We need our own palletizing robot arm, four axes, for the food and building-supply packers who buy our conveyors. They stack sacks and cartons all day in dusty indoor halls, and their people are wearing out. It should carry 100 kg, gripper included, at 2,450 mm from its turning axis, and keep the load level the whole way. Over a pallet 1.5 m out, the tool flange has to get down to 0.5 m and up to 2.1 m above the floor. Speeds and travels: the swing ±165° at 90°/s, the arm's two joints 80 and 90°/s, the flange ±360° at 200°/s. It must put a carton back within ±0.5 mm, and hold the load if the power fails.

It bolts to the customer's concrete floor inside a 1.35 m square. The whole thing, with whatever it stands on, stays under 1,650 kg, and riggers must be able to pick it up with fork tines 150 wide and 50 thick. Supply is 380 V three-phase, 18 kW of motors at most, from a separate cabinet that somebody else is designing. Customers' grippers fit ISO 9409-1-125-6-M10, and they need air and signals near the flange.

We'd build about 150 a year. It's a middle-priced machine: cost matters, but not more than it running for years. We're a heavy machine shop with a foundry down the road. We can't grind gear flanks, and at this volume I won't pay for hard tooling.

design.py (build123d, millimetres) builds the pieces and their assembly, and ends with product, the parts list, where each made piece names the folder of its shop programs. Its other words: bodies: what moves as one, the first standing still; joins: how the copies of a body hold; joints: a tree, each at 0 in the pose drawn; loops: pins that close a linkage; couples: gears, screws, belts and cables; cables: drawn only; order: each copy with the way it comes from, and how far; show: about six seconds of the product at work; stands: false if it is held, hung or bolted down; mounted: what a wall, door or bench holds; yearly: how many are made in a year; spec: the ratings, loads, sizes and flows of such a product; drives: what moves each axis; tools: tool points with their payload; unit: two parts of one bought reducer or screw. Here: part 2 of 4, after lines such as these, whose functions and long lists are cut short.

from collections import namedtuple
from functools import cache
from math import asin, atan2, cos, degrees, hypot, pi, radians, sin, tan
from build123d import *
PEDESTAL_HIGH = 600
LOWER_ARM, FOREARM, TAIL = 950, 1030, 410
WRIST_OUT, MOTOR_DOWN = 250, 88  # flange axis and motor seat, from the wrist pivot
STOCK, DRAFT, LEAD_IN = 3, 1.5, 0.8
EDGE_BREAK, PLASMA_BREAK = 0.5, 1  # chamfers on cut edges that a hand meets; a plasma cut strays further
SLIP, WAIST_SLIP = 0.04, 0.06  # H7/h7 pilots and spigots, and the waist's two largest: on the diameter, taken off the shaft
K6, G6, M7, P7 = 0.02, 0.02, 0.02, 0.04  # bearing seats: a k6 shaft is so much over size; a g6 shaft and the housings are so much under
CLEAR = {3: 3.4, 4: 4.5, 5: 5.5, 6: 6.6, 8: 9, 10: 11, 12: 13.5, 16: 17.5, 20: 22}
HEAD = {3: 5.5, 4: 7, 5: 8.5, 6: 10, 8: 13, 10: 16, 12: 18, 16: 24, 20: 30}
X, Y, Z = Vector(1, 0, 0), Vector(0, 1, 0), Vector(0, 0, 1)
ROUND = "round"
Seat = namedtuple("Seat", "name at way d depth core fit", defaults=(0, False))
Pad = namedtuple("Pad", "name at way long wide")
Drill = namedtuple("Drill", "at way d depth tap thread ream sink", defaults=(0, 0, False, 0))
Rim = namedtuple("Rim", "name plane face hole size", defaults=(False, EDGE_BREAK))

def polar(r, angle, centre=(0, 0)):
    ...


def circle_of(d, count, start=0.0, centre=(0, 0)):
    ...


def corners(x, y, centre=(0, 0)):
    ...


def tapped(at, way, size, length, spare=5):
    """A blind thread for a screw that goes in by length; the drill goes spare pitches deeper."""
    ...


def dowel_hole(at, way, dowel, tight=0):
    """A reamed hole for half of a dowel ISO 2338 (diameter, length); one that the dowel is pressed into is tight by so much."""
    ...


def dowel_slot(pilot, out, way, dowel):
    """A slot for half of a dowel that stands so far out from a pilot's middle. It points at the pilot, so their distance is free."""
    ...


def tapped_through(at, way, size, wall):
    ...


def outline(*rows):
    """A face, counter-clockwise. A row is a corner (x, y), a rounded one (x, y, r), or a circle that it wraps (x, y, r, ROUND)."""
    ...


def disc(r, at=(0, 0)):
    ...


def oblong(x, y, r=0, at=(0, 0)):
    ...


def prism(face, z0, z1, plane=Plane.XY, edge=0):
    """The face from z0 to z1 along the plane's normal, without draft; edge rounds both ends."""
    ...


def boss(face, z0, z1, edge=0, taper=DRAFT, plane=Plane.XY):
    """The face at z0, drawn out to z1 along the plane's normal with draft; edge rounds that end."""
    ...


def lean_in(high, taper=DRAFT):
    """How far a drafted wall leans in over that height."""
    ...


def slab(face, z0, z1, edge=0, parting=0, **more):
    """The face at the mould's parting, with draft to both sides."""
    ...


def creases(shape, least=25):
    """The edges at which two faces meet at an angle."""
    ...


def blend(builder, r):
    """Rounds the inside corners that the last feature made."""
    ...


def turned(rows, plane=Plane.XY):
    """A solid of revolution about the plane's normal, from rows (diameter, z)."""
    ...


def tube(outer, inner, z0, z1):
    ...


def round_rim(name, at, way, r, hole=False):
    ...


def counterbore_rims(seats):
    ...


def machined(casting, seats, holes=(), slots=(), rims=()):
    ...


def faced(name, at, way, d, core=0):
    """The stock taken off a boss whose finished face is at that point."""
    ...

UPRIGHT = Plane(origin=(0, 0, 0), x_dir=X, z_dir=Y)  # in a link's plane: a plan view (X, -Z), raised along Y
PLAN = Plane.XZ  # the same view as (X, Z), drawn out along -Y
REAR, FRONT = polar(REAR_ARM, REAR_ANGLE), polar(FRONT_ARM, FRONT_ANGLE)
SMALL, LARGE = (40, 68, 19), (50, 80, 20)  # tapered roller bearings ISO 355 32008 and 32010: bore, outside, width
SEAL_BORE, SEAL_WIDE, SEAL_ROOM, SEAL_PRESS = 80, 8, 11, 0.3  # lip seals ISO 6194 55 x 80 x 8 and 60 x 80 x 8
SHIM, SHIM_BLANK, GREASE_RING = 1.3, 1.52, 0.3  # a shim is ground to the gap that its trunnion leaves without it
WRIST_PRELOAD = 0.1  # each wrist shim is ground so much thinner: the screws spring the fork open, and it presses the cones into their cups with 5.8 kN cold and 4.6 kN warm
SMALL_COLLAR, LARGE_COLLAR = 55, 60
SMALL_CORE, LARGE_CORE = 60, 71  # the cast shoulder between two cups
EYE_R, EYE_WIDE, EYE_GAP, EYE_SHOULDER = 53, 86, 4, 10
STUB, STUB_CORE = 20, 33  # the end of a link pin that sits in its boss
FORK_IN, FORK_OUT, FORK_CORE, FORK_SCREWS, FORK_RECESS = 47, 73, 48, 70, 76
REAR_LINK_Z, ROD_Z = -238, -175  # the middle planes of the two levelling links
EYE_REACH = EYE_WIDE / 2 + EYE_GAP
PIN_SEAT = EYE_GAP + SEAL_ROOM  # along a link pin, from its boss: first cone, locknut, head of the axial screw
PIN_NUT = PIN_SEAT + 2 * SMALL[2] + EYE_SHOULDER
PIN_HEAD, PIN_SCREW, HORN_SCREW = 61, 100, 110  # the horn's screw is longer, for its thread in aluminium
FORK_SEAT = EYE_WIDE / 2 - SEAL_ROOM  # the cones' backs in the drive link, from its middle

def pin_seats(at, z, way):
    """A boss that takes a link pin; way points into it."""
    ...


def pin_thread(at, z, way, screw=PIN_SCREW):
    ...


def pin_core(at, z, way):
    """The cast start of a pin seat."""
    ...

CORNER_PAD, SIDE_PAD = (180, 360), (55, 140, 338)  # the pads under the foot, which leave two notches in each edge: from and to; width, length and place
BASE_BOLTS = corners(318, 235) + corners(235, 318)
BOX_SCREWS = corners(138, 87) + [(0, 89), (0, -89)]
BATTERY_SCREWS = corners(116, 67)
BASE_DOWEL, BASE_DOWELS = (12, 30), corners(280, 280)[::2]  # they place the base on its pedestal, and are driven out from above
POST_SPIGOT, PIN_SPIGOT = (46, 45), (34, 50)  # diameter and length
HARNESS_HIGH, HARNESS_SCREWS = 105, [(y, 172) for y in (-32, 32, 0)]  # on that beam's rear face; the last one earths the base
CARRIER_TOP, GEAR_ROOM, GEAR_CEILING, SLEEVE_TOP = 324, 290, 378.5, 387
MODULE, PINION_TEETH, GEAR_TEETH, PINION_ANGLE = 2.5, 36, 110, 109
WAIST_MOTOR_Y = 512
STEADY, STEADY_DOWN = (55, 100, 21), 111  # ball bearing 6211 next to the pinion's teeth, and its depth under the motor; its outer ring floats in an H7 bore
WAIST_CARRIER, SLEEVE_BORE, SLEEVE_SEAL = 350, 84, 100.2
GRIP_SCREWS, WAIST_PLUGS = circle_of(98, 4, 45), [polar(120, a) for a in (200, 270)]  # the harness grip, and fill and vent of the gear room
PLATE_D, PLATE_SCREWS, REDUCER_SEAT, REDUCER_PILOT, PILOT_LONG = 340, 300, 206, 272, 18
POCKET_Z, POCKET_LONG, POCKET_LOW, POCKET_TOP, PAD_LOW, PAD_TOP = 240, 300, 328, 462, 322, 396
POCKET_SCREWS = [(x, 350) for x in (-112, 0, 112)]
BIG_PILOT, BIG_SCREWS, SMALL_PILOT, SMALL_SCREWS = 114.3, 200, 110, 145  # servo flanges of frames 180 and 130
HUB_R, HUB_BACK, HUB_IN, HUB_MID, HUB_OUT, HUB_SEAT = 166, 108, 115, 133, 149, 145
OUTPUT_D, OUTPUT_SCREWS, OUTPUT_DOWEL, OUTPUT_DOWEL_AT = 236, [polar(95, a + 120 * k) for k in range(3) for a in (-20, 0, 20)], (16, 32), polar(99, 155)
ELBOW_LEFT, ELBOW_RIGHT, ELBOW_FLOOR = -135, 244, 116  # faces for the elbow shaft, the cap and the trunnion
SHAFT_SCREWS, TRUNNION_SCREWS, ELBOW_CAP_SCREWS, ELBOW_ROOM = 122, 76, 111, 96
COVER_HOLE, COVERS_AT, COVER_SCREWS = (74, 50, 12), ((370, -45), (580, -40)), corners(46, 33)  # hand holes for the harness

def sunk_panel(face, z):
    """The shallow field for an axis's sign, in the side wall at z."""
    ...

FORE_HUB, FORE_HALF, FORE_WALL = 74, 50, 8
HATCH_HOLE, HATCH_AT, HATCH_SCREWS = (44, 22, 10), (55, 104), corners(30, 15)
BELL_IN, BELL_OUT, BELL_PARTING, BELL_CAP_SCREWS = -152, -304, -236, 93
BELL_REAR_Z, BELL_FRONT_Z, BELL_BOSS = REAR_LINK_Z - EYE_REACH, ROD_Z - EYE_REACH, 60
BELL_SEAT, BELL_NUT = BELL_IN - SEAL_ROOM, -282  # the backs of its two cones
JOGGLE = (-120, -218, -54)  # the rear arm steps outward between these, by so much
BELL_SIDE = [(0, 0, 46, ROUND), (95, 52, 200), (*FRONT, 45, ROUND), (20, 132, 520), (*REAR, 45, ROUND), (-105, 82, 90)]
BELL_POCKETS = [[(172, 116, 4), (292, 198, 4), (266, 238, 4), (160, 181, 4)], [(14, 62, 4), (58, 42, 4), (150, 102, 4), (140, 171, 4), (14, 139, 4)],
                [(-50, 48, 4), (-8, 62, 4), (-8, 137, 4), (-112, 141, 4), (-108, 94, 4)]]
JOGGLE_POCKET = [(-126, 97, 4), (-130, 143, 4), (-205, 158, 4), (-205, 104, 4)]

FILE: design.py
@cache
def bell_crank_casting():
    x0, x1, step = JOGGLE
    inner, outer = BELL_FRONT_Z - 10, BELL_FRONT_Z - 56
    plan = outline((-350, outer + step), (x1 - 12, outer + step, 40), (x0 - 12, outer, 40), (400, outer), (400, inner), (x0, inner, 40), (x1, inner + step - 2, 40), (-350, inner + step - 2))
    with BuildPart() as p:
        add(boss(outline(*BELL_SIDE), inner + 1, outer + step - 5))
        add(prism(plan, -350, 100, PLAN), mode=Mode.INTERSECT)
        fillet(creases(p.part), 4)
        for rows in BELL_POCKETS:
            add(boss(outline(*rows), outer, outer + 24, 2, 3), mode=Mode.SUBTRACT)
        add(boss(outline(*JOGGLE_POCKET), outer + step, outer + 24, taper=DRAFT) & prism(plan, -350, 100, PLAN).translate((0, 0, -26)), mode=Mode.SUBTRACT)
        add(slab(disc(EYE_R + 2), BELL_OUT - STOCK, BELL_IN + STOCK, 1.5, BELL_PARTING))
        add(boss(disc(EYE_R, FRONT), BELL_PARTING, BELL_FRONT_Z - BELL_BOSS, 4) + boss(disc(EYE_R, FRONT), BELL_PARTING, BELL_FRONT_Z + STOCK))
        add(boss(disc(EYE_R, REAR), BELL_REAR_Z + STOCK, BELL_REAR_Z - BELL_BOSS - 2, 3))
        blend(p, 5)
        add([pin_core(FRONT, BELL_FRONT_Z, -Z), pin_core(REAR, BELL_REAR_Z, -Z), prism(disc(LARGE_CORE / 2), BELL_OUT - 5, BELL_IN + 5)], mode=Mode.SUBTRACT)
    return p.part


def bell_crank_seats():
    return [faced("hub", Z * BELL_IN, -Z, 114, LARGE_CORE), Seat("bearing seat", Z * BELL_IN, -Z, LARGE[1] - P7, SEAL_ROOM + LARGE[2], LARGE_CORE, True),
            faced("hub", Z * BELL_OUT, Z, 114, LARGE_CORE), Seat("bearing seat", Z * BELL_OUT, Z, LARGE[1] - P7, BELL_NUT + LARGE[2] - BELL_OUT, LARGE_CORE, True),
            *pin_seats(FRONT, BELL_FRONT_Z, -Z), *pin_seats(REAR, BELL_REAR_Z, -Z), Seat("cap seat", Vector(*REAR, BELL_REAR_Z - BELL_BOSS - 2), Z, SEAL_BORE, 10, 0, True)]


def bell_crank_holes():
    return [pin_thread(FRONT, BELL_FRONT_Z, -Z), pin_thread(REAR, BELL_REAR_Z, -Z), *[tapped((*p, BELL_OUT), Z, 5, 10) for p in circle_of(BELL_CAP_SCREWS, 4, 45)]]


def make_bell_crank():
    return machined(bell_crank_casting(), bell_crank_seats(), bell_crank_holes())


# ---------------------------------------------------------------- links
# Length, bow of the middle line, depth, width, radius of the eyes, the pockets along it, and the side on which each eye has its seal.
Link = namedtuple("Link", "long bow deep wide eye pockets seals")
DRIVE_LINK = Link(LOWER_ARM, 97, 84, 60, 56, ((85, 320), (350, 600), (630, 865)), None)
REAR_LINK = Link(LOWER_ARM, 119, 52, 50, EYE_R, ((95, 305), (330, 620), (645, 855)), (1, -1))
ROD = Link(FOREARM, 0, 50, 52, EYE_R, ((80, 283), (303, 505), (525, 727), (747, 950)), (-1, 1))
FLANGE_WALL, WEB = 9, 14


def link_line(link, x, off=0.0):
    """A point of the link's middle line, moved sideways by off."""
    if not link.bow:
        return Vector(x, off)
    r = (link.long ** 2 / 4 + link.bow ** 2) / (2 * link.bow)
    a = asin((x - link.long / 2) / r)
    return Vector(link.long / 2 + (r + off) * sin(a), link.bow - r + (r + off) * cos(a))


def link_strip(link, x0, x1, half, flare=0.0):
    """A strip along the middle line; flare widens its ends, which lie in the eyes."""
    run, edges = 110 if flare else 0, []
    for way in (-1, 1):
        at = lambda x, more=0.0: link_line(link, x, way * (half + more))
        a, b = at(x0 + run), at(x1 - run)
        edges.append(Edge.make_three_point_arc(a, at((x0 + x1) / 2), b) if link.bow else Edge.make_line(a, b))
        if flare:
            edges += [Edge.make_tangent_arc(a, -(edges[-1] % 0), at(x0, flare)), Edge.make_tangent_arc(b, edges[-1] % 1, at(x1, flare))]
    edges += [Edge.make_line(link_line(link, x, -half - flare), link_line(link, x, half + flare)) for x in (x0, x1)]
    strip = Face(Wire.combine(edges)[0])
    return strip.fillet_2d(7 if flare else 10, [v for v in strip.vertices() if not flare or not x0 + 40 < v.X < x1 - 40])


@cache
def link_form(link):
    """An I-beam between two eyes, and the eyes' cores."""
    ends = [(0, 0), (link.long, 0)]
    with BuildPart() as p:
        add(slab(link_strip(link, 12, link.long - 12, link.deep / 2, link.eye - 6 - link.deep / 2), -link.wide / 2, link.wide / 2, 4))
        for x0, x1 in link.pockets:
            pocket = link_strip(link, x0, x1, link.deep / 2 - FLANGE_WALL + 1)
            add([boss(pocket, way * link.wide / 2, way * WEB / 2, 4, 6) for way in (1, -1)], mode=Mode.SUBTRACT)
        for at in ends:
            add(slab(disc(link.eye + 1, at), -EYE_WIDE / 2 - STOCK, EYE_WIDE / 2 + STOCK))
        fillet([e for e in creases(p.part) if abs(e.center().Z) < link.wide / 2 + 1 and min((e.center() - Vector(at)).length for at in ends) < link.eye + 12], 4)
    return p.part, [prism(disc(SMALL_CORE / 2, at), -EYE_WIDE / 2 - STOCK, EYE_WIDE / 2 + STOCK) for at in ends]


def link_seats(link):
    seats = []
    for k, x in enumerate((0, link.long)):
        for side in (1, -1):
            deep = SEAL_ROOM if not link.seals or link.seals[k] == side else EYE_WIDE - SEAL_ROOM - 2 * SMALL[2] - EYE_SHOULDER
            face, way = Vector(x, 0, side * EYE_WIDE / 2), Z * -side
            seats += [faced("eye", face, way, 2 * link.eye + 6, SMALL_CORE), Seat("seal seat", face, way, SEAL_BORE, deep, SMALL_CORE, True),
                      Seat("bearing seat", face + way * deep, way, SMALL[1] - P7, SMALL[2], SMALL_CORE, True)]
    return seats


def link_rims(link):
    return [round_rim("eye", X * x - way * EYE_WIDE / 2, way, link.eye + 1 - lean_in(EYE_WIDE / 2)) for x in (0, link.long) for way in (Z, -Z)]


def link_piece(link):
    skin, cores = link_form(link)
    return machined(skin - cores, link_seats(link), rims=link_rims(link))


def make_drive_link():
    return link_piece(DRIVE_LINK)


def make_rear_link():
    return link_piece(REAR_LINK)


def make_upper_rod():
    return link_piece(ROD)


# ---------------------------------------------------------------- wrist
BOWL_R, BOWL_WALL, NECK_R, NECK_END = 108, 12, 97, 80  # the neck ends so far under the motor seat
LUG_IN, LUG_OUT, LUG_SCREWS, LUG_BOSS = 54, 110, 92, 59.5
LUG_ROOT, LUG_FILLET, BOWL_BACK = 66, 10, 102  # the wall between fork and bowl ties the lugs together against the load's side sway
HORN_Z, HORN_IN = ROD_Z + EYE_REACH, -66
WRIST_PILOT, WRIST_SCREWS, WRIST_SEAL = 160, 178, (35, 52, 7)
BRACKET_MID, BRACKET_Z, SPARE_PAD = 179, 118, 243  # the pad ahead of the bracket has two threads for the gripper's valves
BRACKET_SCREWS, SPARE_THREADS = [[(x, -22), (x, -58)] for x in (BRACKET_MID, SPARE_PAD)]


@cache
def wrist_form():
    """The wrist's outside, and the core that forms its fork, its bowl with the rim, and its bores."""
    plan = outline((-70, 22 - BOWL_R), (110, 12 - BOWL_R, 200), (WRIST_OUT, 0, BOWL_R, ROUND), (-70, BOWL_R))
    side = outline((0, 0, 57, ROUND), (150, -MOTOR_DOWN - 5, 120), (380, -MOTOR_DOWN - 5), (380, 252), (301, 252, 12), (190, 69, 250))
    window = outline((61, 3, 12), (233, 3, 10), (247, 124, 10), (160, 53, 200), (61, 35, 12))
    with BuildPart() as skin:
        add(prism(plan, -100, 270, UPRIGHT))
        add(slab(side, -120, 120), mode=Mode.INTERSECT)
        fillet(creases(skin.part), 4)
        add([sunk_panel(oblong(150, 44, 20, (152, -42)), -BOWL_R), boss(window, -BOWL_R - 1, LUG_FILLET - LUG_IN)], mode=Mode.SUBTRACT)
        add([boss(disc(LUG_BOSS), way * LUG_IN, way * (LUG_OUT + STOCK)) for way in (1, -1)])
        add(boss(disc(EYE_R + 3, FRONT), HORN_IN, HORN_Z - STOCK))
        add(prism(disc(NECK_R, (WRIST_OUT, 0)), -MOTOR_DOWN - NECK_END - STOCK, -MOTOR_DOWN + 5, UPRIGHT))
        blend(skin, 5)
        add(boss(oblong(46, 52, 5, (-70, 0)), -LUG_IN, -92, 3))  # zero mark
        add([boss(oblong(wide, 72, 5, (x, -46)), BOWL_R - 8, BRACKET_Z) for x, wide in ((BRACKET_MID, 26), (SPARE_PAD, 40))])
        add(pin_core(FRONT, HORN_Z, Z), mode=Mode.SUBTRACT)
    bowl = outline((BOWL_BACK, BOWL_WALL + 14 - BOWL_R, 10), (WRIST_OUT, 0, BOWL_R - BOWL_WALL, ROUND), (BOWL_BACK, BOWL_R - BOWL_WALL, 10))
    bar = outline((30, 16), (200, 14, 270), (330, 216), (330, 300), (30, 300))  # from the left lug to the horn
    rim = outline((-6, 130), (-6, 45, 60), (105, -46, 120), (215, HORN_IN), (300, HORN_IN), (300, 130))
    with BuildPart() as core:
        add(prism(bowl, -MOTOR_DOWN + STOCK + 12, 300, UPRIGHT, 3))
        add(prism(bar, -120, HORN_IN) + prism(disc(EYE_R + 3, FRONT), -120, HORN_IN), mode=Mode.SUBTRACT)
        add(prism(rim, 170, 400, Plane.YZ))
        add(prism(outline((0, 66), (171, -6), (171, 300), (0, 300)), 0, 130))
        add(prism(outline((-110, -100), (LUG_ROOT, -100), (LUG_ROOT, 3, 32), (BOWL_BACK + 20, 3), (BOWL_BACK + 20, 150), (-110, 150)), -LUG_IN, LUG_IN, edge=LUG_FILLET))
        for d, low, high in ((184, -MOTOR_DOWN + STOCK, -60), (SMALL_PILOT - 2 * STOCK, -MOTOR_DOWN - 4, -60), (WRIST_SEAL[1] - 2 * STOCK, -150, -70), (WRIST_PILOT - 2 * STOCK, -200, -MOTOR_DOWN - 26)):
            add(prism(disc(d / 2, (WRIST_OUT, 0)), low, high, UPRIGHT))
        add(prism(disc(LARGE_COLLAR / 2 - STOCK), -LUG_OUT - STOCK, LUG_OUT + STOCK))
    return skin.part, core.part


def wrist_seats():
    motor, core = Vector(WRIST_OUT, -MOTOR_DOWN), WRIST_SEAL[1] - 2 * STOCK
    neck = motor - Y * NECK_END
    seats = [Seat("motor pilot", motor, -Y, SMALL_PILOT, 7, core, True), Seat("seal seat", motor - Y * 7, -Y, WRIST_SEAL[1], 20, core, True), faced("motor face", motor, -Y, 176, SMALL_PILOT - 2 * STOCK),
             faced("reducer face", neck, Y, 2 * NECK_R + 4, WRIST_PILOT - 2 * STOCK), Seat("reducer pilot", neck, Y, WRIST_PILOT, 44, WRIST_PILOT - 2 * STOCK, True),
             *pin_seats(FRONT, HORN_Z, Z)]
    for way in (Z, -Z):
        seats += [faced("lug", -way * LUG_OUT, way, 120, LARGE_COLLAR - 2 * STOCK), Seat("trunnion bore", -way * LUG_OUT, way, LARGE_COLLAR, LUG_OUT - LUG_IN + 2, LARGE_COLLAR - 2 * STOCK, True)]
    return seats


def wrist_plugs():
    """Where the neck's fill and vent plugs sit, and the way into each."""
    ways = [Vector(-cos(radians(75)), 0, side * sin(radians(75))) for side in (1, -1)]
    return [(Vector(WRIST_OUT, -MOTOR_DOWN - 32) - way * NECK_R, way) for way in ways]


def wrist_holes():
    return [*[tapped(Vector(*p) - way * LUG_OUT, way, 6, 14) for way in (Z, -Z) for p in circle_of(LUG_SCREWS, 4, 45)],
            *[tapped((x, -MOTOR_DOWN, z), -Y, 8, 13) for x, z in circle_of(SMALL_SCREWS, 4, 45, (WRIST_OUT, 0))],
            *[tapped((x, -MOTOR_DOWN - NECK_END, z), Y, 8, 20) for x, z in circle_of(WRIST_SCREWS, 16, 11.25, (WRIST_OUT, 0))],
            *[tapped((*p, BRACKET_Z), -Z, 6, 10) for p in BRACKET_SCREWS + SPARE_THREADS], pin_thread(FRONT, HORN_Z, Z, HORN_SCREW),
            *[tapped_through(*plug, 10, 20)._replace(sink=18) for plug in wrist_plugs()], tapped((-76, 0, -92), Z, 8, 10)]


def wrist_rims():
    return [round_rim("neck", (WRIST_OUT, -MOTOR_DOWN - NECK_END, 0), Y, NECK_R), *[round_rim("lug", -way * LUG_OUT, way, LUG_BOSS - lean_in(LUG_OUT - LUG_IN)) for way in (Z, -Z)],
            round_rim("pin boss", (*FRONT, HORN_Z), Z, EYE_R + 3 - lean_in(HORN_IN - HORN_Z))]


def make_wrist():
    skin, core = wrist_form()
    return machined(skin - core, wrist_seats(), wrist_holes(), rims=wrist_rims())


# ---------------------------------------------------------------- motor plate, drawn from the motor's flange inward
MOTOR_Z = 295  # the flanges of both shoulder motors, from the middle plane
PLATE_RIM, PLATE_BACK, PLATE_SINK = 39, 59, 12
PLUG_R = 115
MOTOR_PAD = (194, 16, 28, 3)  # at its root: side, corner and depth under the motor's flange; its draft


def motor_plate_core():
    """The room for the input gear and its grease."""
    core = turned([(0, -STOCK), (SEAL_BORE - 2 * STOCK, -STOCK), (SEAL_BORE - 8, 22), (130, 22), (150, 47), (REDUCER_PILOT - 8, 47), (REDUCER_PILOT - 2 * STOCK, PLATE_BACK + STOCK), (0, PLATE_BACK + STOCK)])
    return core.fillet(5, [e for e in core.edges().filter_by(GeomType.CIRCLE) if e.radius > 60 and e.center().Z < PLATE_BACK])


@cache
def motor_plate_casting():
    with BuildPart() as p:
        add(boss(disc(PLATE_D / 2), PLATE_BACK + STOCK, PLATE_RIM, 2))
        add(boss(disc(134), PLATE_RIM + 1, 26, 3, 12))
        blend(p, 4)
        side, corner, root, taper = MOTOR_PAD
        add(boss(oblong(side, side, corner), root, -STOCK, taper=taper))
        blend(p, 4)
        add(motor_plate_core(), mode=Mode.SUBTRACT)
    return p.part


def motor_plate_seats():
    core = SEAL_BORE - 8
    return [faced("motor face", (0, 0, 0), Z, 264, core), Seat("motor pilot", Vector(), Z, BIG_PILOT, 6, core, True), Seat("seal seat", Z * 6, Z, SEAL_BORE, 17, core, True),
            *[Seat("counterbore", Vector(*p, PLATE_RIM), Z, 20, PLATE_SINK) for p in circle_of(PLATE_SCREWS, 16, 11.25)],
            faced("reducer face", Z * PLATE_BACK, -Z, PLATE_D + 4, REDUCER_PILOT - 8), Seat("reducer pilot", Z * PLATE_BACK, -Z, REDUCER_PILOT, 9, REDUCER_PILOT - 8, True)]


def motor_plate_holes():
    return [*[Drill(Vector(*p, PLATE_RIM + PLATE_SINK), Z, CLEAR[12], 10) for p in circle_of(PLATE_SCREWS, 16, 11.25)],
            *[tapped(p, Z, 12, 20) for p in circle_of(BIG_SCREWS, 4, 45)], *[tapped_through((*p, 26), Z, 10, 17) for p in circle_of(2 * PLUG_R, 2, 90)]]


def motor_plate_rims():
    side, corner, root, taper = MOTOR_PAD
    lean = lean_in(root, taper)
    return [Rim("motor face", Plane.XY, oblong(side - 2 * lean, side - 2 * lean, corner - lean)), *counterbore_rims(motor_plate_seats()),
            round_rim("reducer face", Z * PLATE_BACK, -Z, PLATE_D / 2 - lean_in(STOCK))]


def make_motor_plate():
    return machined(motor_plate_casting(), motor_plate_seats(), motor_plate_holes(), rims=motor_plate_rims())


# ---------------------------------------------------------------- turned pieces: rows of (diameter, z), outside and then inside, both with z rising
Round = namedtuple("Round", "outside inside", defaults=((),))
FINE, RELIEF = 1.5, 3  # pitch and relief of the locknut threads
TAB_WIDE, TAB_DEEP, TAB_LONG = 6.35, 3, 18  # the slot for a tab washer
C, SINK_M8, SINK_M12 = LEAD_IN, 16, 20


def step_up(d, z):
    return [(d - 2 * C, z), (d, z + C)]


def step_down(d, z):
    return [(d, z - C), (d - 2 * C, z)]


def flange_holes(points, z, way, size, thick, sunk=0):
    """Clearance holes from the face at z, and the counterbores of their heads."""
    seats = [Seat("counterbore", Vector(*p, z), way, HEAD[size] + 1, sunk) for p in points if sunk]
    return seats, [Drill(Vector(*p, z) + way * sunk, way, CLEAR[size], thick - sunk + 1) for p in points]


def round_piece(shape, seats=(), holes=(), rims=()):
    outside, inside = shape
    return machined(turned([*outside, *(inside[::-1] or [(0, outside[-1][1]), (0, outside[0][1])])]), seats, holes, rims=rims)


def relief(d, z0):
    return tube(d + 4, d - 2.4, z0, z0 + RELIEF)


def tab_slot(d, end, way):
    """The slot for a tab washer's tongue, from the thread's end along way."""
    return prism(oblong(2 * TAB_LONG, TAB_WIDE, TAB_WIDE / 2 - 0.01), d / 2 - TAB_DEEP, d, Plane(Z * end, x_dir=way, z_dir=X))


PIN_END = PIN_NUT + 12
LINK_PIN = Round([*step_up(SMALL[0] - SLIP, -STUB), (SMALL[0] - SLIP, 0), *step_up(SMALL_COLLAR, 0), *step_down(SMALL_COLLAR, PIN_SEAT), (SMALL[0] - G6, PIN_SEAT), (SMALL[0] - G6, PIN_END - 1.2), (SMALL[0] - 2.4, PIN_END)],
                 [(CLEAR[12], -STUB), (CLEAR[12], PIN_HEAD), (SINK_M12, PIN_HEAD), (SINK_M12, PIN_END)])


def make_link_pin():
    with BuildPart() as p:
        add(round_piece(LINK_PIN))
        add([relief(SMALL[0], PIN_NUT - RELIEF), tab_slot(SMALL[0], PIN_END, -Z)], mode=Mode.SUBTRACT)
    return p.part


FORK_FLANGE, FORK_END, FORK_HEAD, FORK_SINK = 9, 46, 54, 5.5
FORK_PIN = Round([*step_up(84, -FORK_OUT - FORK_FLANGE), (84, -FORK_OUT), (SMALL_COLLAR - SLIP, -FORK_OUT), *step_down(SMALL_COLLAR - SLIP, -FORK_SEAT),
                  (SMALL[0] - G6, -FORK_SEAT), *step_down(SMALL[0] - G6, FORK_END)])
FORK_SLEEVE = Round([*step_up(SMALL_COLLAR - SLIP, FORK_SEAT), *step_down(SMALL_COLLAR - SLIP, FORK_HEAD + 14)],
                    [(SMALL[0] + G6 + 2 * C, FORK_SEAT), (SMALL[0] + G6, FORK_SEAT + C), (SMALL[0] + G6, FORK_END + 2), (CLEAR[12], FORK_END + 2), (CLEAR[12], FORK_HEAD), (SINK_M12, FORK_HEAD), (SINK_M12, FORK_HEAD + 14)])


def fork_pin_holes():
    seats, holes = flange_holes(circle_of(FORK_SCREWS, 6), -FORK_OUT - FORK_FLANGE, Z, 5, FORK_FLANGE, FORK_SINK)
    return seats, [*holes, tapped(Z * FORK_END, -Z, 12, 22)]


def make_fork_pin():
    return round_piece(FORK_PIN, *fork_pin_holes())


def make_fork_sleeve():
    return round_piece(FORK_SLEEVE)


def journal_rows(reach):
    """From a flange's seat at z = 0 up to a cone's back."""
    return [(LARGE_COLLAR - SLIP, 0), *step_down(LARGE_COLLAR - SLIP, reach)]


CAP_THICK, CAP_SINK, SHAFT_FLANGE, SHAFT_SINK, TRUNNION_FLANGE, TRUNNION_BACK = 10, 6.5, 14, 8.5, 9, 17
WRIST_REACH, ELBOW_REACH, SHAFT_REACH = LUG_OUT + SHIM - FORE_HALF + SEAL_ROOM, ELBOW_FLOOR + SHIM - FORE_HUB + SEAL_ROOM, -ELBOW_LEFT - FORE_HUB + SEAL_ROOM
SHAFT_SEAT, SHAFT_NUT = BELL_SEAT - ELBOW_LEFT, BELL_NUT - ELBOW_LEFT
# The elbow shaft runs through both of the forearm's cones and through the trunnion. Its right locknut presses the trunnion on them with 4 kN, against the shaft's own collar,
# so the preload closes through shaft and hub. The shim fills the gap that is then left under the trunnion's flange, and the fork is neither spread nor pinched
FORE_NUT, NUT_THREAD, CENTRE_HOLE = ELBOW_FLOOR + SHIM + TRUNNION_BACK - ELBOW_LEFT, 14, 8
SHAFT_END, SHAFT_TIP = SHAFT_NUT - NUT_THREAD, FORE_NUT + NUT_THREAD
WRIST_FLANGE, ELBOW_FLANGE = 114, 90
WRIST_TRUNNION = Round([*step_up(WRIST_FLANGE, -CAP_THICK), (WRIST_FLANGE, 0), *journal_rows(WRIST_REACH), (LARGE[0] - G6, WRIST_REACH), *step_down(LARGE[0] - G6, WRIST_REACH + LARGE[2] - 1)])
ELBOW_TRUNNION = Round([*step_up(62, -TRUNNION_BACK), (62, -TRUNNION_FLANGE), *step_up(ELBOW_FLANGE, -TRUNNION_FLANGE), (ELBOW_FLANGE, 0), *journal_rows(ELBOW_REACH)],
                       [(LARGE[0] + 2 * C, -TRUNNION_BACK), (LARGE[0], C - TRUNNION_BACK), (LARGE[0], ELBOW_REACH - C), (LARGE[0] + 2 * C, ELBOW_REACH)])
ELBOW_SHAFT = Round([(LARGE[0] - 2.4, SHAFT_END), (LARGE[0] - G6, SHAFT_END + 1.2), (LARGE[0] - G6, SHAFT_SEAT), *step_up(LARGE_COLLAR, SHAFT_SEAT),
                     (LARGE_COLLAR, -SHAFT_FLANGE), *step_up(138, -SHAFT_FLANGE), (138, 0), *journal_rows(SHAFT_REACH),
                     (LARGE[0] - G6, SHAFT_REACH), (LARGE[0] - G6, SHAFT_TIP - 1.2), (LARGE[0] - 2.4, SHAFT_TIP)])
ELBOW_CAP = Round([(120, -CAP_THICK), (124, 2 - CAP_THICK), (124, 0), (ELBOW_ROOM - 2, 0), *step_down(ELBOW_ROOM - 2, 4)])
BELL_CAP_THICK, BELL_CAP_GROOVE = 8, (75.9, 1.5, 3.15)  # the O-ring's groove: floor, start, width
BELL_CAP = Round([*step_up(106, -BELL_CAP_THICK), (106, 0), (LARGE[1] - 0.1, 0), *step_down(LARGE[1] - 0.1, 7)])


def wrist_trunnion_holes():
    return flange_holes(circle_of(LUG_SCREWS, 4, 45), -CAP_THICK, Z, 6, CAP_THICK, CAP_SINK)


def elbow_trunnion_holes():
    return flange_holes(circle_of(TRUNNION_SCREWS, 4, 45), -TRUNNION_FLANGE, Z, 6, TRUNNION_FLANGE)


def puller_holes():
    """Two threads by which the elbow trunnion is drawn out of its deep seat."""
    return [tapped_through((*p, -TRUNNION_FLANGE), Z, 6, TRUNNION_FLANGE) for p in circle_of(TRUNNION_SCREWS, 2)]


def elbow_shaft_holes():
    return flange_holes(circle_of(SHAFT_SCREWS, 6), -SHAFT_FLANGE, Z, 8, SHAFT_FLANGE, SHAFT_SINK)


def elbow_cap_holes():
    return flange_holes(circle_of(ELBOW_CAP_SCREWS, 4, 45), -CAP_THICK, Z, 6, CAP_THICK, CAP_SINK)


def bell_cap_holes():
    return flange_holes(circle_of(BELL_CAP_SCREWS, 4, 45), -BELL_CAP_THICK, Z, 5, BELL_CAP_THICK, FORK_SINK)


def make_wrist_trunnion():
    seats, holes = wrist_trunnion_holes()
    return round_piece(WRIST_TRUNNION, seats, holes, counterbore_rims(seats))


def make_elbow_trunnion():
    return machined(round_piece(ELBOW_TRUNNION, *elbow_trunnion_holes()), (), puller_holes())


def make_elbow_shaft():
    with BuildPart() as p:
        add(round_piece(ELBOW_SHAFT, *elbow_shaft_holes()))
        add([relief(LARGE[0], SHAFT_NUT), tab_slot(LARGE[0], SHAFT_END, Z)], mode=Mode.SUBTRACT)
        add([relief(LARGE[0], FORE_NUT - RELIEF), tab_slot(LARGE[0], SHAFT_TIP, -Z)], mode=Mode.SUBTRACT)
        add(turned([(0, SHAFT_TIP - CENTRE_HOLE * cos(pi / 6)), (CENTRE_HOLE, SHAFT_TIP), (0, SHAFT_TIP)]), mode=Mode.SUBTRACT)
    return p.part


def make_elbow_cap():
    return round_piece(ELBOW_CAP, *elbow_cap_holes())


def make_bell_crank_cap():
    floor, start, wide = BELL_CAP_GROOVE
    with BuildPart() as p:
        add(round_piece(BELL_CAP, *bell_cap_holes()))
        add(tube(LARGE[1] + 2, floor, start, start + wide), mode=Mode.SUBTRACT)
    return p.part


def stop(nose, spigot, head):
    """A stop that stands on z = 0, with a spigot under it and a screw through it; nose: its rows above the spigot."""
    fit, deep, long = spigot[0] - SLIP, -spigot[1], nose[-1][1]
    return Round([*step_up(fit, deep), (fit, 0), *nose], [(CLEAR[12], deep), (CLEAR[12], head), (SINK_M12, head), (SINK_M12, long)])


# The pin meets the post's polyurethane sleeve. In a crash the hollow post bends, at about 37 kN, before pin or castings yield, and is renewed.
STOP_D, STOP_HEAD, POST_HEAD = 38, 28, -1
POST_SLEEVE, POST_SLEEVE_BORE = (54, 8, 92), 37  # outside, from and to; its bore before it is stretched on
STOP_PIN = stop([*step_up(STOP_D, 0), (STOP_D, 39), (STOP_D - 6, 42)], PIN_SPIGOT, STOP_HEAD)
STOP_POST = stop([*step_up(POST_SLEEVE[0], 0), *step_down(*POST_SLEEVE[:2]), (STOP_D, POST_SLEEVE[1]), *step_down(STOP_D, POST_SLEEVE[2])], POST_SPIGOT, POST_HEAD)

def make_stop_pin():
    return round_piece(STOP_PIN)


def make_stop_post():
    return round_piece(STOP_POST)


# The tool flange, drawn from the wrist motor's flange downward. Its face is ISO 9409-1-125-6-M10.
FLANGE_D, FLANGE_BACK, FLANGE_SEAT, FLANGE_FACE, WRIST_CARRIER = 165, 106, 110, 134, 140
TOOL_SCREWS, TOOL_PILOT, TOOL_RIM, TOOL_DEEP, FLANGE_FLAT = 125, 80, 160, 8, 81.5  # grippers centre in the recess or on the rim, both equally deep
FLANGE_SCREWS, FLANGE_SINK, FLANGE_DOWEL, FLANGE_DOWEL_AT = circle_of(102, 12, 15), 10.5, (8, 20), (30, 0)  # to the reducer's carrier
FLANGE_HOLE, POINTER = 20, (22, 12, 9.53)
POINTER_Z = FLANGE_BACK + 13
TOOL_FLANGE = Round([*step_up(FLANGE_D, FLANGE_BACK), *step_down(FLANGE_D, FLANGE_FACE - TOOL_DEEP), (TOOL_RIM - SLIP, FLANGE_FACE - TOOL_DEEP), *step_down(TOOL_RIM - SLIP, FLANGE_FACE)],
                    [(WRIST_CARRIER + 1.64, FLANGE_BACK), (WRIST_CARRIER + SLIP, FLANGE_BACK + C), (WRIST_CARRIER + SLIP, FLANGE_SEAT), (FLANGE_HOLE, FLANGE_SEAT),
                     (FLANGE_HOLE, FLANGE_FACE - TOOL_DEEP), (TOOL_PILOT, FLANGE_FACE - TOOL_DEEP), (TOOL_PILOT, FLANGE_FACE - C), (TOOL_PILOT + 2 * C, FLANGE_FACE)])


def tool_flange_slot():
    return dowel_slot(Z * FLANGE_SEAT, Vector(FLANGE_DOWEL_AT), Z, FLANGE_DOWEL)


def tool_flange_holes():
    seats, holes = flange_holes(FLANGE_SCREWS, FLANGE_FACE, -Z, 10, FLANGE_FACE - FLANGE_SEAT, FLANGE_SINK)
    return seats, [*holes, *[tapped_through((*p, FLANGE_FACE), -Z, 10, FLANGE_FACE - FLANGE_SEAT) for p in circle_of(TOOL_SCREWS, 6, 30)],
                   Drill(Vector(-TOOL_SCREWS / 2, 0, FLANGE_FACE), -Z, 10, 14, ream=True), tapped((FLANGE_FLAT, 0, POINTER_Z), -X, 6, 10)]


def make_tool_flange():
    seats, holes = tool_flange_holes()
    with BuildPart() as p:
        add(machined(round_piece(TOOL_FLANGE), seats, holes, [tool_flange_slot()], counterbore_rims(seats)))
        add(prism(oblong(10, 60, 0, (FLANGE_FLAT + 5, 0)), FLANGE_BACK, FLANGE_FACE), mode=Mode.SUBTRACT)  # flat for the zero pointer
    return p.part


# ---------------------------------------------------------------- waist gearing, drawn up from the base's underside
CARRIER_UNDER, CARRIER_BORE, SLEEVE_SCREWS, SLEEVE_FLANGE = 205, 138, 158, 10
SLEEVE_PILOT, SLEEVE_CORD, GROOVE_WIDE = CARRIER_BORE - SLIP, 2.5, 3.15
SLEEVE_GROOVES = ((SLEEVE_PILOT, 133.9, CARRIER_UNDER + 3), (SLEEVE_SEAL, 96.1, SLEEVE_TOP - 6))  # for its O-rings in carrier and turret: land, floor, start
THIN = (100, 125, 13)  # ball bearing 61820 C3; the outer rings turn with the gear and are pressed in, the inner ones slide on the sleeve
GEAR_SEAT, SLEEVE_SEAT = THIN[1] - M7, THIN[0] - G6
GEAR_UNDER, GEAR_TOP, GEAR_RIM, GEAR_SINK = 340, 372, (343, 367), 7
SUN_FLANGE, SUN_PILOT, SUN_SCREWS = 166, GEAR_UNDER - 4, 150  # a ground recess in the centre gear centres the reducer's sun gear
SPACER_HIGH = GEAR_TOP - GEAR_UNDER - 2 * THIN[2]  # one spacer lies between the inner rings, one between them and the turret
# Both gears are hobbed last, on their ground seats, from bar that is bought hardened and tempered to 300 HB, so that no quench moves their teeth.
# They are not case-hardened and ground on the flanks, for want of a gear grinder
BACKLASH = 0.08  # of each gear
GEAR_D, PINION_D = MODULE * (GEAR_TEETH + 2), MODULE * (PINION_TEETH + 2)
CABLE_SLEEVE = Round([*step_up(176, CARRIER_UNDER - SLEEVE_FLANGE), (176, CARRIER_UNDER), (SLEEVE_PILOT, CARRIER_UNDER), *step_down(SLEEVE_PILOT, CARRIER_UNDER + 9), (104, CARRIER_UNDER + 9), (104, GEAR_UNDER),
                      (SLEEVE_SEAT, GEAR_UNDER), *step_down(SLEEVE_SEAT, SLEEVE_TOP)],
                     [(SLEEVE_BORE + 8, CARRIER_UNDER - SLEEVE_FLANGE), (SLEEVE_BORE, CARRIER_UNDER - 6), (SLEEVE_BORE, SLEEVE_TOP - 2), (SLEEVE_BORE + 4, SLEEVE_TOP)])
SLEEVE_SPACER = Round([*step_up(108, 0), *step_down(108, SPACER_HIGH)], [(THIN[0] + 0.1, 0), (THIN[0] + 0.1, SPACER_HIGH)])
CENTRE_GEAR = Round([*step_up(180, SUN_PILOT), (180, GEAR_RIM[0]), (GEAR_D, GEAR_RIM[0]), (GEAR_D, GEAR_RIM[1]), (136, GEAR_RIM[1]), *step_down(136, GEAR_TOP)],
                    [(SUN_FLANGE + 2 * C, SUN_PILOT), (SUN_FLANGE, SUN_PILOT + C), (SUN_FLANGE, GEAR_UNDER), (GEAR_SEAT + 2 * C, GEAR_UNDER), (GEAR_SEAT, GEAR_UNDER + C), (GEAR_SEAT, GEAR_UNDER + THIN[2]),
                     (119, GEAR_UNDER + THIN[2]), (119, GEAR_TOP - THIN[2]), (GEAR_SEAT, GEAR_TOP - THIN[2]), (GEAR_SEAT, GEAR_TOP - C), (GEAR_SEAT + 2 * C, GEAR_TOP)])
# The pinion is drawn from its motor's flange downward.
BIG_SHAFT, BIG_KEY, INPUT_START = (35, 79), (10, 8, 56), 7  # DIN 6885 key
PINION_RIM, PINION_HEAD = (WAIST_MOTOR_Y - GEAR_RIM[1] - 2, WAIST_MOTOR_Y - GEAR_RIM[0] + 2), 158
KEYWAY_TO, KEYWAY_END, RUN_OUT = BIG_SHAFT[0] / 2 + 3.3, BIG_SHAFT[1] - 5, 43  # the keyway ends in a run-out groove
STEADY_SEAT, STEADY_SHOULDER = STEADY[0] + K6, STEADY_DOWN + STEADY[2]
PINION = Round([*step_up(54, INPUT_START), (54, STEADY_DOWN - 3), (STEADY_SEAT, STEADY_DOWN - 1), (STEADY_SEAT, STEADY_SHOULDER), (65, STEADY_SHOULDER), (65, PINION_RIM[0]), (PINION_D, PINION_RIM[0]), (PINION_D, PINION_RIM[1])],
               [(BIG_SHAFT[0] + 1.62, INPUT_START), (BIG_SHAFT[0] + K6, INPUT_START + C), (BIG_SHAFT[0] + K6, BIG_SHAFT[1]), (CLEAR[8], BIG_SHAFT[1]), (CLEAR[8], PINION_HEAD), (SINK_M8, PINION_HEAD), (SINK_M8, PINION_RIM[1])])


def cable_sleeve_holes():
    return flange_holes(circle_of(SLEEVE_SCREWS, 6, 30), CARRIER_UNDER - SLEEVE_FLANGE, Z, 6, SLEEVE_FLANGE)


def centre_gear_holes():
    return flange_holes(circle_of(SUN_SCREWS, 6), GEAR_RIM[1], -Z, 6, GEAR_RIM[1] - GEAR_UNDER, GEAR_SINK)


def tooth_gaps(teeth, z0, z1):
    """The gaps of a 20 degree involute gear that has a tooth on +X."""
    pitch_r = MODULE * teeth / 2
    base_r, root_r, tip_r = pitch_r * cos(radians(20)), pitch_r - 1.25 * MODULE, pitch_r + MODULE + 0.3
    roll = lambda r: (t := max((r / base_r) ** 2 - 1, 0) ** 0.5) - atan2(t, 1)
    half = lambda r: degrees((pi * MODULE / 2 + BACKLASH) / (2 * pitch_r) + roll(r) - roll(pitch_r))
    radii = (max(base_r, root_r), pitch_r, tip_r)
    flanks = [[Vector(polar(r, 180 / teeth + way * half(r))) for r in radii] for way in (-1, 1)]
    edges = [*[Edge.make_three_point_arc(*flank) for flank in flanks], Edge.make_line(flanks[0][2], flanks[1][2])]
    floor = [flanks[0][0], *[Vector(polar(root_r, 180 / teeth + way * half(base_r) * 0.8)) for way in (-1, 1) if base_r > root_r], flanks[1][0]]
    gap = prism(Face(Wire.combine(edges + [Edge.make_line(a, b) for a, b in zip(floor, floor[1:])])[0]), z0, z1)
    return [gap.rotate(Axis.Z, 360 * k / teeth) for k in range(teeth)]


def make_cable_sleeve():
    with BuildPart() as p:
        add(round_piece(CABLE_SLEEVE, *cable_sleeve_holes()))
        add([tube(land + 2, floor, start, start + GROOVE_WIDE) for land, floor, start in SLEEVE_GROOVES], mode=Mode.SUBTRACT)
    return p.part


def make_sleeve_spacer():
    return round_piece(SLEEVE_SPACER)


def make_centre_gear():
    with BuildPart() as p:
        add(round_piece(CENTRE_GEAR, *centre_gear_holes()))
        add(tooth_gaps(GEAR_TEETH, *GEAR_RIM), mode=Mode.SUBTRACT)
    return p.part


def make_waist_pinion():
    with BuildPart() as p:
        add(round_piece(PINION))
        add(tooth_gaps(PINION_TEETH, *PINION_RIM), mode=Mode.SUBTRACT)
        add(prism(oblong(KEYWAY_TO, BIG_KEY[0], 0, (KEYWAY_TO / 2, 0)), INPUT_START, KEYWAY_END), mode=Mode.SUBTRACT)
        add(prism(disc(RUN_OUT / 2), KEYWAY_END, BIG_SHAFT[1]), mode=Mode.SUBTRACT)
    return p.part


# ---------------------------------------------------------------- plate, sheet and tube
TOP_PLATE, PLATE, GUSSET, SOCKET_PLATE, SHEET, GASKET = 25.4, 19.05, 15.88, 4.76, 2.66, 2
TOP_SIDE, LEG_AT, FOOT_SIDE, FOOT_AT, GUSSET_AT = 900, 361, 350, 425, 335
LEG, TOP_RAIL, LOW_RAIL = (152.4, 152.4, 6.35, 12.7), (101.6, 76.2, 4.76, 9.5), (76.2, 76.2, 4.76, 9.5)  # width, height, wall, corner
TOP_FACED = 24  # after welding, the top is milled to this thickness under the base's pads
TOP_UNDER = PEDESTAL_HIGH - TOP_FACED
TOP_PADS = [Pad("corner pads", Vector(sum(CORNER_PAD) / 2, sum(CORNER_PAD) / 2, TOP_FACED), -Z, *[CORNER_PAD[1] - CORNER_PAD[0] + 8] * 2),
            Pad("side pads", Vector(SIDE_PAD[2], 0, TOP_FACED), -Z, SIDE_PAD[0] + 8, SIDE_PAD[1] + 8)]
LEG_LONG, RAIL_LONG, LOW_RAIL_Z, TOP_RAIL_AT = TOP_UNDER - PLATE, 2 * LEG_AT - LEG[0], 247, LEG_AT + 8
FOOT_HOLES = [(130, -130), (130, 0), (130, 130), (0, 130), (-130, 130)]
POCKET_TUBE, POCKET_PLATE, POCKET_RIB, POCKET_Y, POCKET_RIB_AT = (203.2, 76.2, 4.76, 9.5), 12.7, 9.53, 416, 135
SOCKET_CUT, SOCKET_SCREWS, SOCKET_AT, AIR_AT, EARTH_AT = (36, 86), (16, 51.5), (-60, 20), (88, 30), (88, -35)
BOARD, BOARD_HOLES, BOARD_PLUG, STANDOFF = (120, 76, 1.6), corners(54, 32), (0, -28), 10
CELL_HOLDERS, HOLDER_PEGS = ((-26, 20), (-26, 0)), ((2.75, 6), (49.23, -6))  # Keystone 2460, from its plus pin
BRACKET_X, BRACKET_TOP, BRACKET_SHELF, BRACKET_OUT = (BRACKET_MID - 39, BRACKET_MID + 39), 28, -88, 52
BRACKET_PORTS, BRACKET_PORT, PORT_HOLE = (BRACKET_MID - 20, BRACKET_MID + 20), 32, 16.5
CLAMP, CLAMP_SCREWS, CLINCH_HOLE = (62, 20, 8), [(-25, 0), (25, 0)], 6.4  # half of a line clamp: across the lines, along them, and its height
WRIST_CLAMP, FORE_CLAMP = (BRACKET_MID, 16), (105, 28)  # on the bracket, X and Y; in the forearm, on a plate that the hatch carries, X and Z
BRACKET_NUTS = [(WRIST_CLAMP[0] + x, WRIST_CLAMP[1]) for x, _ in CLAMP_SCREWS]
TONGUE, TONGUE_SCREWS = 32, [(-8, 0), (8, 0)]  # the end of that plate, in the hatch's hole
CLAMP_ON_PLATE = (FORE_CLAMP[0] - HATCH_AT[0], FORE_CLAMP[1] - FORE_HUB + 4)

# Flat pieces: the outline as rows for outline() or as a diameter, round holes (x, y, d), and other cut-outs.
Flat = namedtuple("Flat", "thick rows holes windows", defaults=((), ()))


def square_rows(x, y, r, at=(0, 0)):
    return [(*p, r) for p in corners(x / 2, y / 2, at)]


SLING_HOLE, SLING_HOLES = 40, corners(270, 135)  # under the base, clear of the harness: the pedestal is lifted and clamped by them
PEDESTAL_TOP = Flat(TOP_PLATE, square_rows(TOP_SIDE, TOP_SIDE, 6), [(*p, SLING_HOLE) for p in SLING_HOLES])
PEDESTAL_FOOT = Flat(PLATE, square_rows(FOOT_SIDE, FOOT_SIDE, 22))
PEDESTAL_GUSSET = Flat(GUSSET, [(0, 0), (140, 0), (140, 22), (22, 250), (0, 250)])
POCKET_BACK = Flat(POCKET_PLATE, square_rows(POCKET_LONG + 12, POCKET_TOP - POCKET_LOW, 6, (0, (POCKET_TOP + POCKET_LOW) / 2)))
POCKET_GUSSET = Flat(POCKET_RIB, [(0, 0), (0, -42), (12, -42), (150, -10), (150, 0)])
CONNECTOR_PLATE = Flat(SOCKET_PLATE, square_rows(296, 194, 8), [*[(*p, CLEAR[6]) for p in BOX_SCREWS], (*AIR_AT, PORT_HOLE), (*EARTH_AT, CLEAR[6])], [square_rows(*SOCKET_CUT, 3, (x, 0)) for x in SOCKET_AT])
CONNECTOR_GASKET = Flat(GASKET, CONNECTOR_PLATE.rows, [(*p, CLEAR[6]) for p in BOX_SCREWS], [square_rows(258, 160, 10)])
BATTERY_COVER = Flat(SHEET, square_rows(250, 152, 8), [(*p, CLEAR[6]) for p in BATTERY_SCREWS])
BATTERY_GASKET = Flat(GASKET, BATTERY_COVER.rows, BATTERY_COVER.holes, [square_rows(214, 120, 10)])
HATCH = Flat(SHEET, square_rows(80, 48, 11), [(*p, CLEAR[5]) for p in HATCH_SCREWS + TONGUE_SCREWS])
CLAMP_PLATE = Flat(9.53, [(TONGUE / 2, 0), (-TONGUE / 2, 0), (-TONGUE / 2, -24, 10), (38, -71, 5), (61, -71, 3), (61, -10.5, 3), (TONGUE / 2, -10.5, 2)])
ARM_COVER = Flat(SHEET, square_rows(110, 85, 8), [(*p, CLEAR[5]) for p in COVER_SCREWS])
ZERO_POINTER = Flat(POINTER[2], [*square_rows(*POINTER[:2], 2)[:2], (-POINTER[0] / 2, -5, 2), (0, -14), (POINTER[0] / 2, -5, 2)])  # J4 is at zero when its tip is on the case's line
HARNESS_PLATE = Flat(6.35, square_rows(120, 140, 6, (0, 10)), [(0, 0, SLEEVE_BORE), *[(y, z - HARNESS_HIGH, CLEAR[6]) for y, z in HARNESS_SCREWS]])
WRIST_SHIM, ELBOW_SHIM = [Flat(thick, d, [(0, 0, LARGE_COLLAR + 0.5), *[(*p, CLEAR[6]) for p in circle_of(ring_d, 4, 45)]])
                          for thick, d, ring_d in ((SHIM - WRIST_PRELOAD, WRIST_FLANGE, LUG_SCREWS), (SHIM, ELBOW_FLANGE, TRUNNION_SCREWS))]


def plate_rims(flat):
    """Both edges of a plate's plasma-cut outline."""
    return [Rim("outline", Plane(Z * z, x_dir=X, z_dir=way), outline(*flat.rows), size=PLASMA_BREAK) for z, way in ((0, Z), (flat.thick, -Z))]


def flat_piece(flat, holes=(), rims=()):
    with BuildPart() as p:
        extrude(outline(*flat.rows) if isinstance(flat.rows, list) else disc(flat.rows / 2), amount=flat.thick, dir=Z)
        for cut in [*[disc(d / 2, (x, y)) for x, y, d in flat.holes], *[outline(*rows) for rows in flat.windows]]:
            extrude(cut, amount=flat.thick, dir=Z, mode=Mode.SUBTRACT)
    return machined(p.part, (), holes, rims=rims)


def pedestal_top_holes():
    return [*[tapped_through((*p, TOP_FACED), -Z, 20, TOP_FACED) for p in BASE_BOLTS], *[dowel_hole((*p, TOP_FACED), -Z, BASE_DOWEL) for p in BASE_DOWELS]]


def pedestal_foot_holes():
    return [Drill(Vector(*p, PLATE), -Z, 19, PLATE + 1) for p in FOOT_HOLES]


def pocket_plate_holes():
    return [Drill(Vector(*p, POCKET_PLATE), -Z, CLEAR[16], POCKET_PLATE + 1) for p in POCKET_SCREWS]


def connector_plate_holes():
    return [tapped_through((*p, SOCKET_PLATE), -Z, 4, SOCKET_PLATE) for x in SOCKET_AT for p in corners(*SOCKET_SCREWS, (x, 0))]


def battery_cover_holes():
    return [Drill(Vector(*p, SHEET), -Z, 4.2, SHEET + 1) for p in BOARD_HOLES]


def zero_pointer_holes():
    return [Drill(Z * POINTER[2], -Z, CLEAR[6], POINTER[2] + 1)]


def harness_plate_holes():
    return [tapped_through((*p, HARNESS_PLATE.thick), -Z, 5, HARNESS_PLATE.thick) for p in GRIP_SCREWS]


def clamp_plate_holes():
    (x, y), thick = CLAMP_ON_PLATE, CLAMP_PLATE.thick
    return [*[tapped((*p, thick / 2), -Y, 5, 8) for p in TONGUE_SCREWS], *[tapped_through((x, y + a, thick), -Z, 5, thick) for a, _ in CLAMP_SCREWS]]


def make_clamp_plate():
    return flat_piece(CLAMP_PLATE, clamp_plate_holes())


def make_harness_plate():
    return flat_piece(HARNESS_PLATE, harness_plate_holes())


def make_wrist_shim():
    return flat_piece(WRIST_SHIM)


def make_elbow_shim():
    return flat_piece(ELBOW_SHIM)


def make_pedestal_top():
    with BuildPart() as p:
        add(flat_piece(PEDESTAL_TOP, pedestal_top_holes(), plate_rims(PEDESTAL_TOP)))
        with PolarLocations(0, 4):
            add([prism(oblong(pad.long, pad.wide, 8, tuple(pad.at)[:2]), TOP_FACED, TOP_PLATE) for pad in TOP_PADS], mode=Mode.SUBTRACT)
    return p.part


def make_pedestal_foot():
    return flat_piece(PEDESTAL_FOOT, pedestal_foot_holes(), plate_rims(PEDESTAL_FOOT))


def make_pedestal_gusset():
    return flat_piece(PEDESTAL_GUSSET)


def make_pocket_plate():
    return flat_piece(POCKET_BACK, pocket_plate_holes(), plate_rims(POCKET_BACK))


def make_pocket_gusset():
    return flat_piece(POCKET_GUSSET)


def make_connector_plate():
    return flat_piece(CONNECTOR_PLATE, connector_plate_holes())


def make_connector_gasket():
    return flat_piece(CONNECTOR_GASKET)


def make_battery_cover():
    return flat_piece(BATTERY_COVER, battery_cover_holes())


def make_battery_gasket():
    return flat_piece(BATTERY_GASKET)


def make_cable_hatch():
    return flat_piece(HATCH)


def make_arm_cover():
    return flat_piece(ARM_COVER)


def make_zero_pointer():
    return flat_piece(ZERO_POINTER, zero_pointer_holes())


def make_battery_board():
    return flat_piece(Flat(BOARD[2], square_rows(*BOARD[:2], 0), [*[(*p, 3.2) for p in BOARD_HOLES], *[(x + a, y + b, 2.64) for x, y in CELL_HOLDERS for a, b in HOLDER_PEGS]]))


def bracket_nut_holes():
    return [Drill(Vector(*p, SHEET), -Z, CLINCH_HOLE, SHEET + 1) for p in BRACKET_NUTS]


def make_wrist_bracket():
    """Its back lies on z = 0; the shelf is bent out from the lower edge, at an inner radius of one thickness."""
    t, low = SHEET, BRACKET_SHELF
    section = outline((low, 0, 2 * t), (BRACKET_TOP, 0), (BRACKET_TOP, t), (low + t, t, t), (low + t, BRACKET_OUT), (low, BRACKET_OUT))
    holes = [*[Drill(Vector(*p, t), -Z, CLEAR[6], t) for p in BRACKET_SCREWS], *[Drill(Vector(x, low + t, BRACKET_PORT), -Y, PORT_HOLE, t) for x in BRACKET_PORTS]]
    return machined(prism(section, *BRACKET_X, Plane.YZ), (), holes + bracket_nut_holes())


def hollow_section(section, long):
    """A length of rectangular tube along Z."""
    w, h, wall, r = section
    with BuildPart() as p:
        with BuildSketch():
            RectangleRounded(w, h, r)
            RectangleRounded(w - 2 * wall, h - 2 * wall, r - wall, mode=Mode.SUBTRACT)
        extrude(amount=long / 2, both=True)
    return p.part


def make_pedestal_leg():
    return hollow_section(LEG, LEG_LONG)


def make_top_rail():
    return hollow_section(TOP_RAIL, RAIL_LONG)


def make_low_rail():
    return hollow_section(LOW_RAIL, RAIL_LONG)


def make_pocket_tube():
    return hollow_section(POCKET_TUBE, POCKET_LONG)


# ---------------------------------------------------------------- bought: servo motors, drawn from the flange with the shaft along +Z
Servo = namedtuple("Servo", "side long cap pilot screws screw flange shaft key end_screw")
BIG_SERVO = Servo(180, 290, (124, 48), BIG_PILOT, BIG_SCREWS, 12, 20, BIG_SHAFT, BIG_KEY, 8)
SMALL_SERVO = Servo(130, 160, (92, 40), SMALL_PILOT, SMALL_SCREWS, 8, 12, (22, 50), (6, 6, 32), 6)
SOCKET_PAD, SOCKET_LONG, POWER_PLUG, SIGNAL_PLUG = 8, 14, (28, 38, 62), (20, 28, 40)  # plugs: thread, outside, length
CORD, GROOVE = 3, (4, 2.35)  # O-rings on flat faces: cord; the groove's width and depth


def face_groove(bore, z, way):
    return tube(bore + CORD + GROOVE[0], bore + CORD - GROOVE[0], *sorted((z, z + way * GROOVE[1])))


def servo_sockets(m):
    """The feet of the power and the encoder socket; both point along -Y."""
    return Vector(0, -m.side / 2 - SOCKET_PAD, -m.long + 0.16 * m.side), Vector(0, -m.cap[0] / 2 - SOCKET_PAD, -m.long - m.cap[1] / 2)


def servo_rooms(m):
    """Along the motor: the front bearing's back, the brake's front, and the rear bearing's front."""
    return -m.flange, -round(0.72 * m.long), -m.long + 14


def servo_housing(m):
    front, brake, rear = servo_rooms(m)
    notches = [disc(m.screw + 2.5, p) + disc(m.screw + 8, polar(m.screws / 2 + 12, a)) for a in (45, 135, 225, 315) for p in [polar(m.screws / 2, a)]]
    with BuildPart() as p:
        add(prism(oblong(m.side, m.side, 13), front, 0))
        add(prism(oblong(m.side - 4, m.side - 4, 22) - notches, brake, front))
        with PolarLocations(0, 4):  # cooling fins
            add([prism(oblong(8, 4, 0, (m.side / 2 - 2, y * m.side / 20)), brake + 8, front - 8) for y in range(-4, 5)], mode=Mode.SUBTRACT)
        add(prism(oblong(m.side, m.side, 24) - notches, -m.long, brake))
        add(turned([(0, -m.long - m.cap[1]), (m.cap[0] - 14, -m.long - m.cap[1]), (m.cap[0], 7 - m.long - m.cap[1]), (m.cap[0], -m.long), (0, -m.long)]))
        add(prism(oblong(0.45 * m.cap[0], m.cap[0] / 2, 6, (0, -m.cap[0] / 4 - 3)), 3 - m.long - m.cap[1], -m.long))  # the encoder cover's nose
        for at in circle_of(m.cap[0] + 12, 4, 45):  # its ears and screws
            add([prism(disc(8, at), -m.long - 6, -m.long), prism(disc(HEAD[4] / 2, at), -m.long - 10, -m.long)])
            add(Pos(*at) * hexagon(KEY_SIZE[4], -m.long - 10, -m.long - 8), mode=Mode.SUBTRACT)
        add(prism(oblong(m.side + 2, m.side + 2) - oblong(m.side - 2, m.side - 2, 23), rear - 1, rear), mode=Mode.SUBTRACT)  # seam of the rear end shield
        add(turned([(0, 0), (m.pilot - SLIP, 0), *step_down(m.pilot - SLIP, 4), (0, 4)]))
        for foot, plug in zip(servo_sockets(m), (POWER_PLUG, SIGNAL_PLUG)):
            add(prism(oblong(plug[1], plug[1] - 6, 4), -SOCKET_PAD - 3, 0, Plane(foot, x_dir=X, z_dir=-Y)))
            add(prism(disc(plug[0] / 2), 0, SOCKET_LONG, Plane(foot, z_dir=-Y)))
        d, race = m.shaft[0] + 5.2, 2 * m.shaft[0] + 10
        add(turned([(0, 5), (d, 5), (d, front + 14), (race, front + 14), (race, front), (0.84 * m.side, front), (0.84 * m.side, rear), (race, rear), (race, -m.long),
                    (m.cap[0] - 12, -m.long), (m.cap[0] - 12, 8 - m.long - m.cap[1]), (0, 8 - m.long - m.cap[1])]), mode=Mode.SUBTRACT)
        add([*[prism(disc(CLEAR[m.screw] / 2, p), front, 0) for p in circle_of(m.screws, 4, 45)], face_groove(round(m.pilot) + 6, 0, -1)], mode=Mode.SUBTRACT)
    return p.part


def servo_stator(m):
    front, brake, _ = servo_rooms(m)
    out, bore, head = 0.84 * m.side, 0.5 * m.side + 1, 0.1 * m.long
    return turned([(bore + 8, brake + 4), (out - 10, brake + 4), (out - 10, brake + head), (out, brake + head), (out, front - head), (out - 10, front - head),
                   (out - 10, front - 4), (bore + 8, front - 4), (bore + 8, front - head), (bore, front - head), (bore, brake + head), (bore + 8, brake + head)])


def key_shape(m, extra=0.0):
    w, h, long = m.key
    floor = m.shaft[0] / 2 - 0.6 * h - 0.2
    return prism(oblong(long, w, w / 2 - 0.01), floor, floor + h + extra, Plane(Z * (m.shaft[1] - 8 - long / 2), x_dir=Z, z_dir=X))


def servo_rotor(m):
    """Shaft with its magnet drum, brake hub and encoder stub."""
    front, brake, rear = servo_rooms(m)
    (d, end), drum, head = m.shaft, 0.5 * m.side, 0.1 * m.long
    rows = [(0, -m.long - 24), (12, -m.long - 24), (12, -m.long), (d + 5, -m.long), (d + 5, rear), (d + 14, rear), (d + 14, brake + head), (drum, brake + head), (drum, front - head),
            (d + 14, front - head), (d + 14, front), (d + 5, front), (d + 5, 4), (d, 4), *step_down(d, end), (0, end)]
    return machined(turned(rows) - key_shape(m, 1), (), [tapped(Z * end, -Z, m.end_screw, 2.7 * m.end_screw)])


def servo_bearing(m):
    return tube(2 * m.shaft[0] + 10, m.shaft[0] + 5.06, 0, 14)


def servo_brake(m):
    _, brake, rear = servo_rooms(m)
    return turned([(m.shaft[0] + 15, rear + 2), (0.84 * m.side, rear + 2), (0.84 * m.side, brake - 14), (0.7 * m.side, brake - 14), (0.7 * m.side, brake - 3), (m.shaft[0] + 15, brake - 3)])


def servo_encoder(m):
    return turned([(0, -m.long - 30), (48, -m.long - 30), (48, -m.long - 6), (m.cap[0] - 12, -m.long - 6), (m.cap[0] - 12, -m.long - 2), (12.2, -m.long - 2), (12.2, -m.long - 25), (0, -m.long - 25)])


def motor_plug(size):
    thread, d, long = size
    return turned([(thread, 0), (d, 0), (d, 18), (d - 6, 18), (d - 6, long - 16), (d - 2, long - 16), (d - 2, long - 6), (d - 12, long), (0, long), (0, SOCKET_LONG + 1), (thread, SOCKET_LONG + 1)])


# ---------------------------------------------------------------- bought: two-stage cycloidal reducers, with the output toward +Z
# The carrier's diameter; along z its back, first bearing, discs, second bearing, and face; where the planets lie; the crankshafts' radius; the input gear's diameter; the main bearings' section.
Reducer = namedtuple("Reducer", "d z planets cranks sun section")
SHOULDER_REDUCER = Reducer(OUTPUT_D - SLIP, (53, 66, 80, 115, 129, MOTOR_Z - HUB_SEAT), (131, 147), 58, 34, 16)
WAIST_REDUCER = Reducer(WAIST_CARRIER - WAIST_SLIP, (CARRIER_UNDER, 222, 240, 282, 300, CARRIER_TOP), (304, 321), 108, 136, 18)
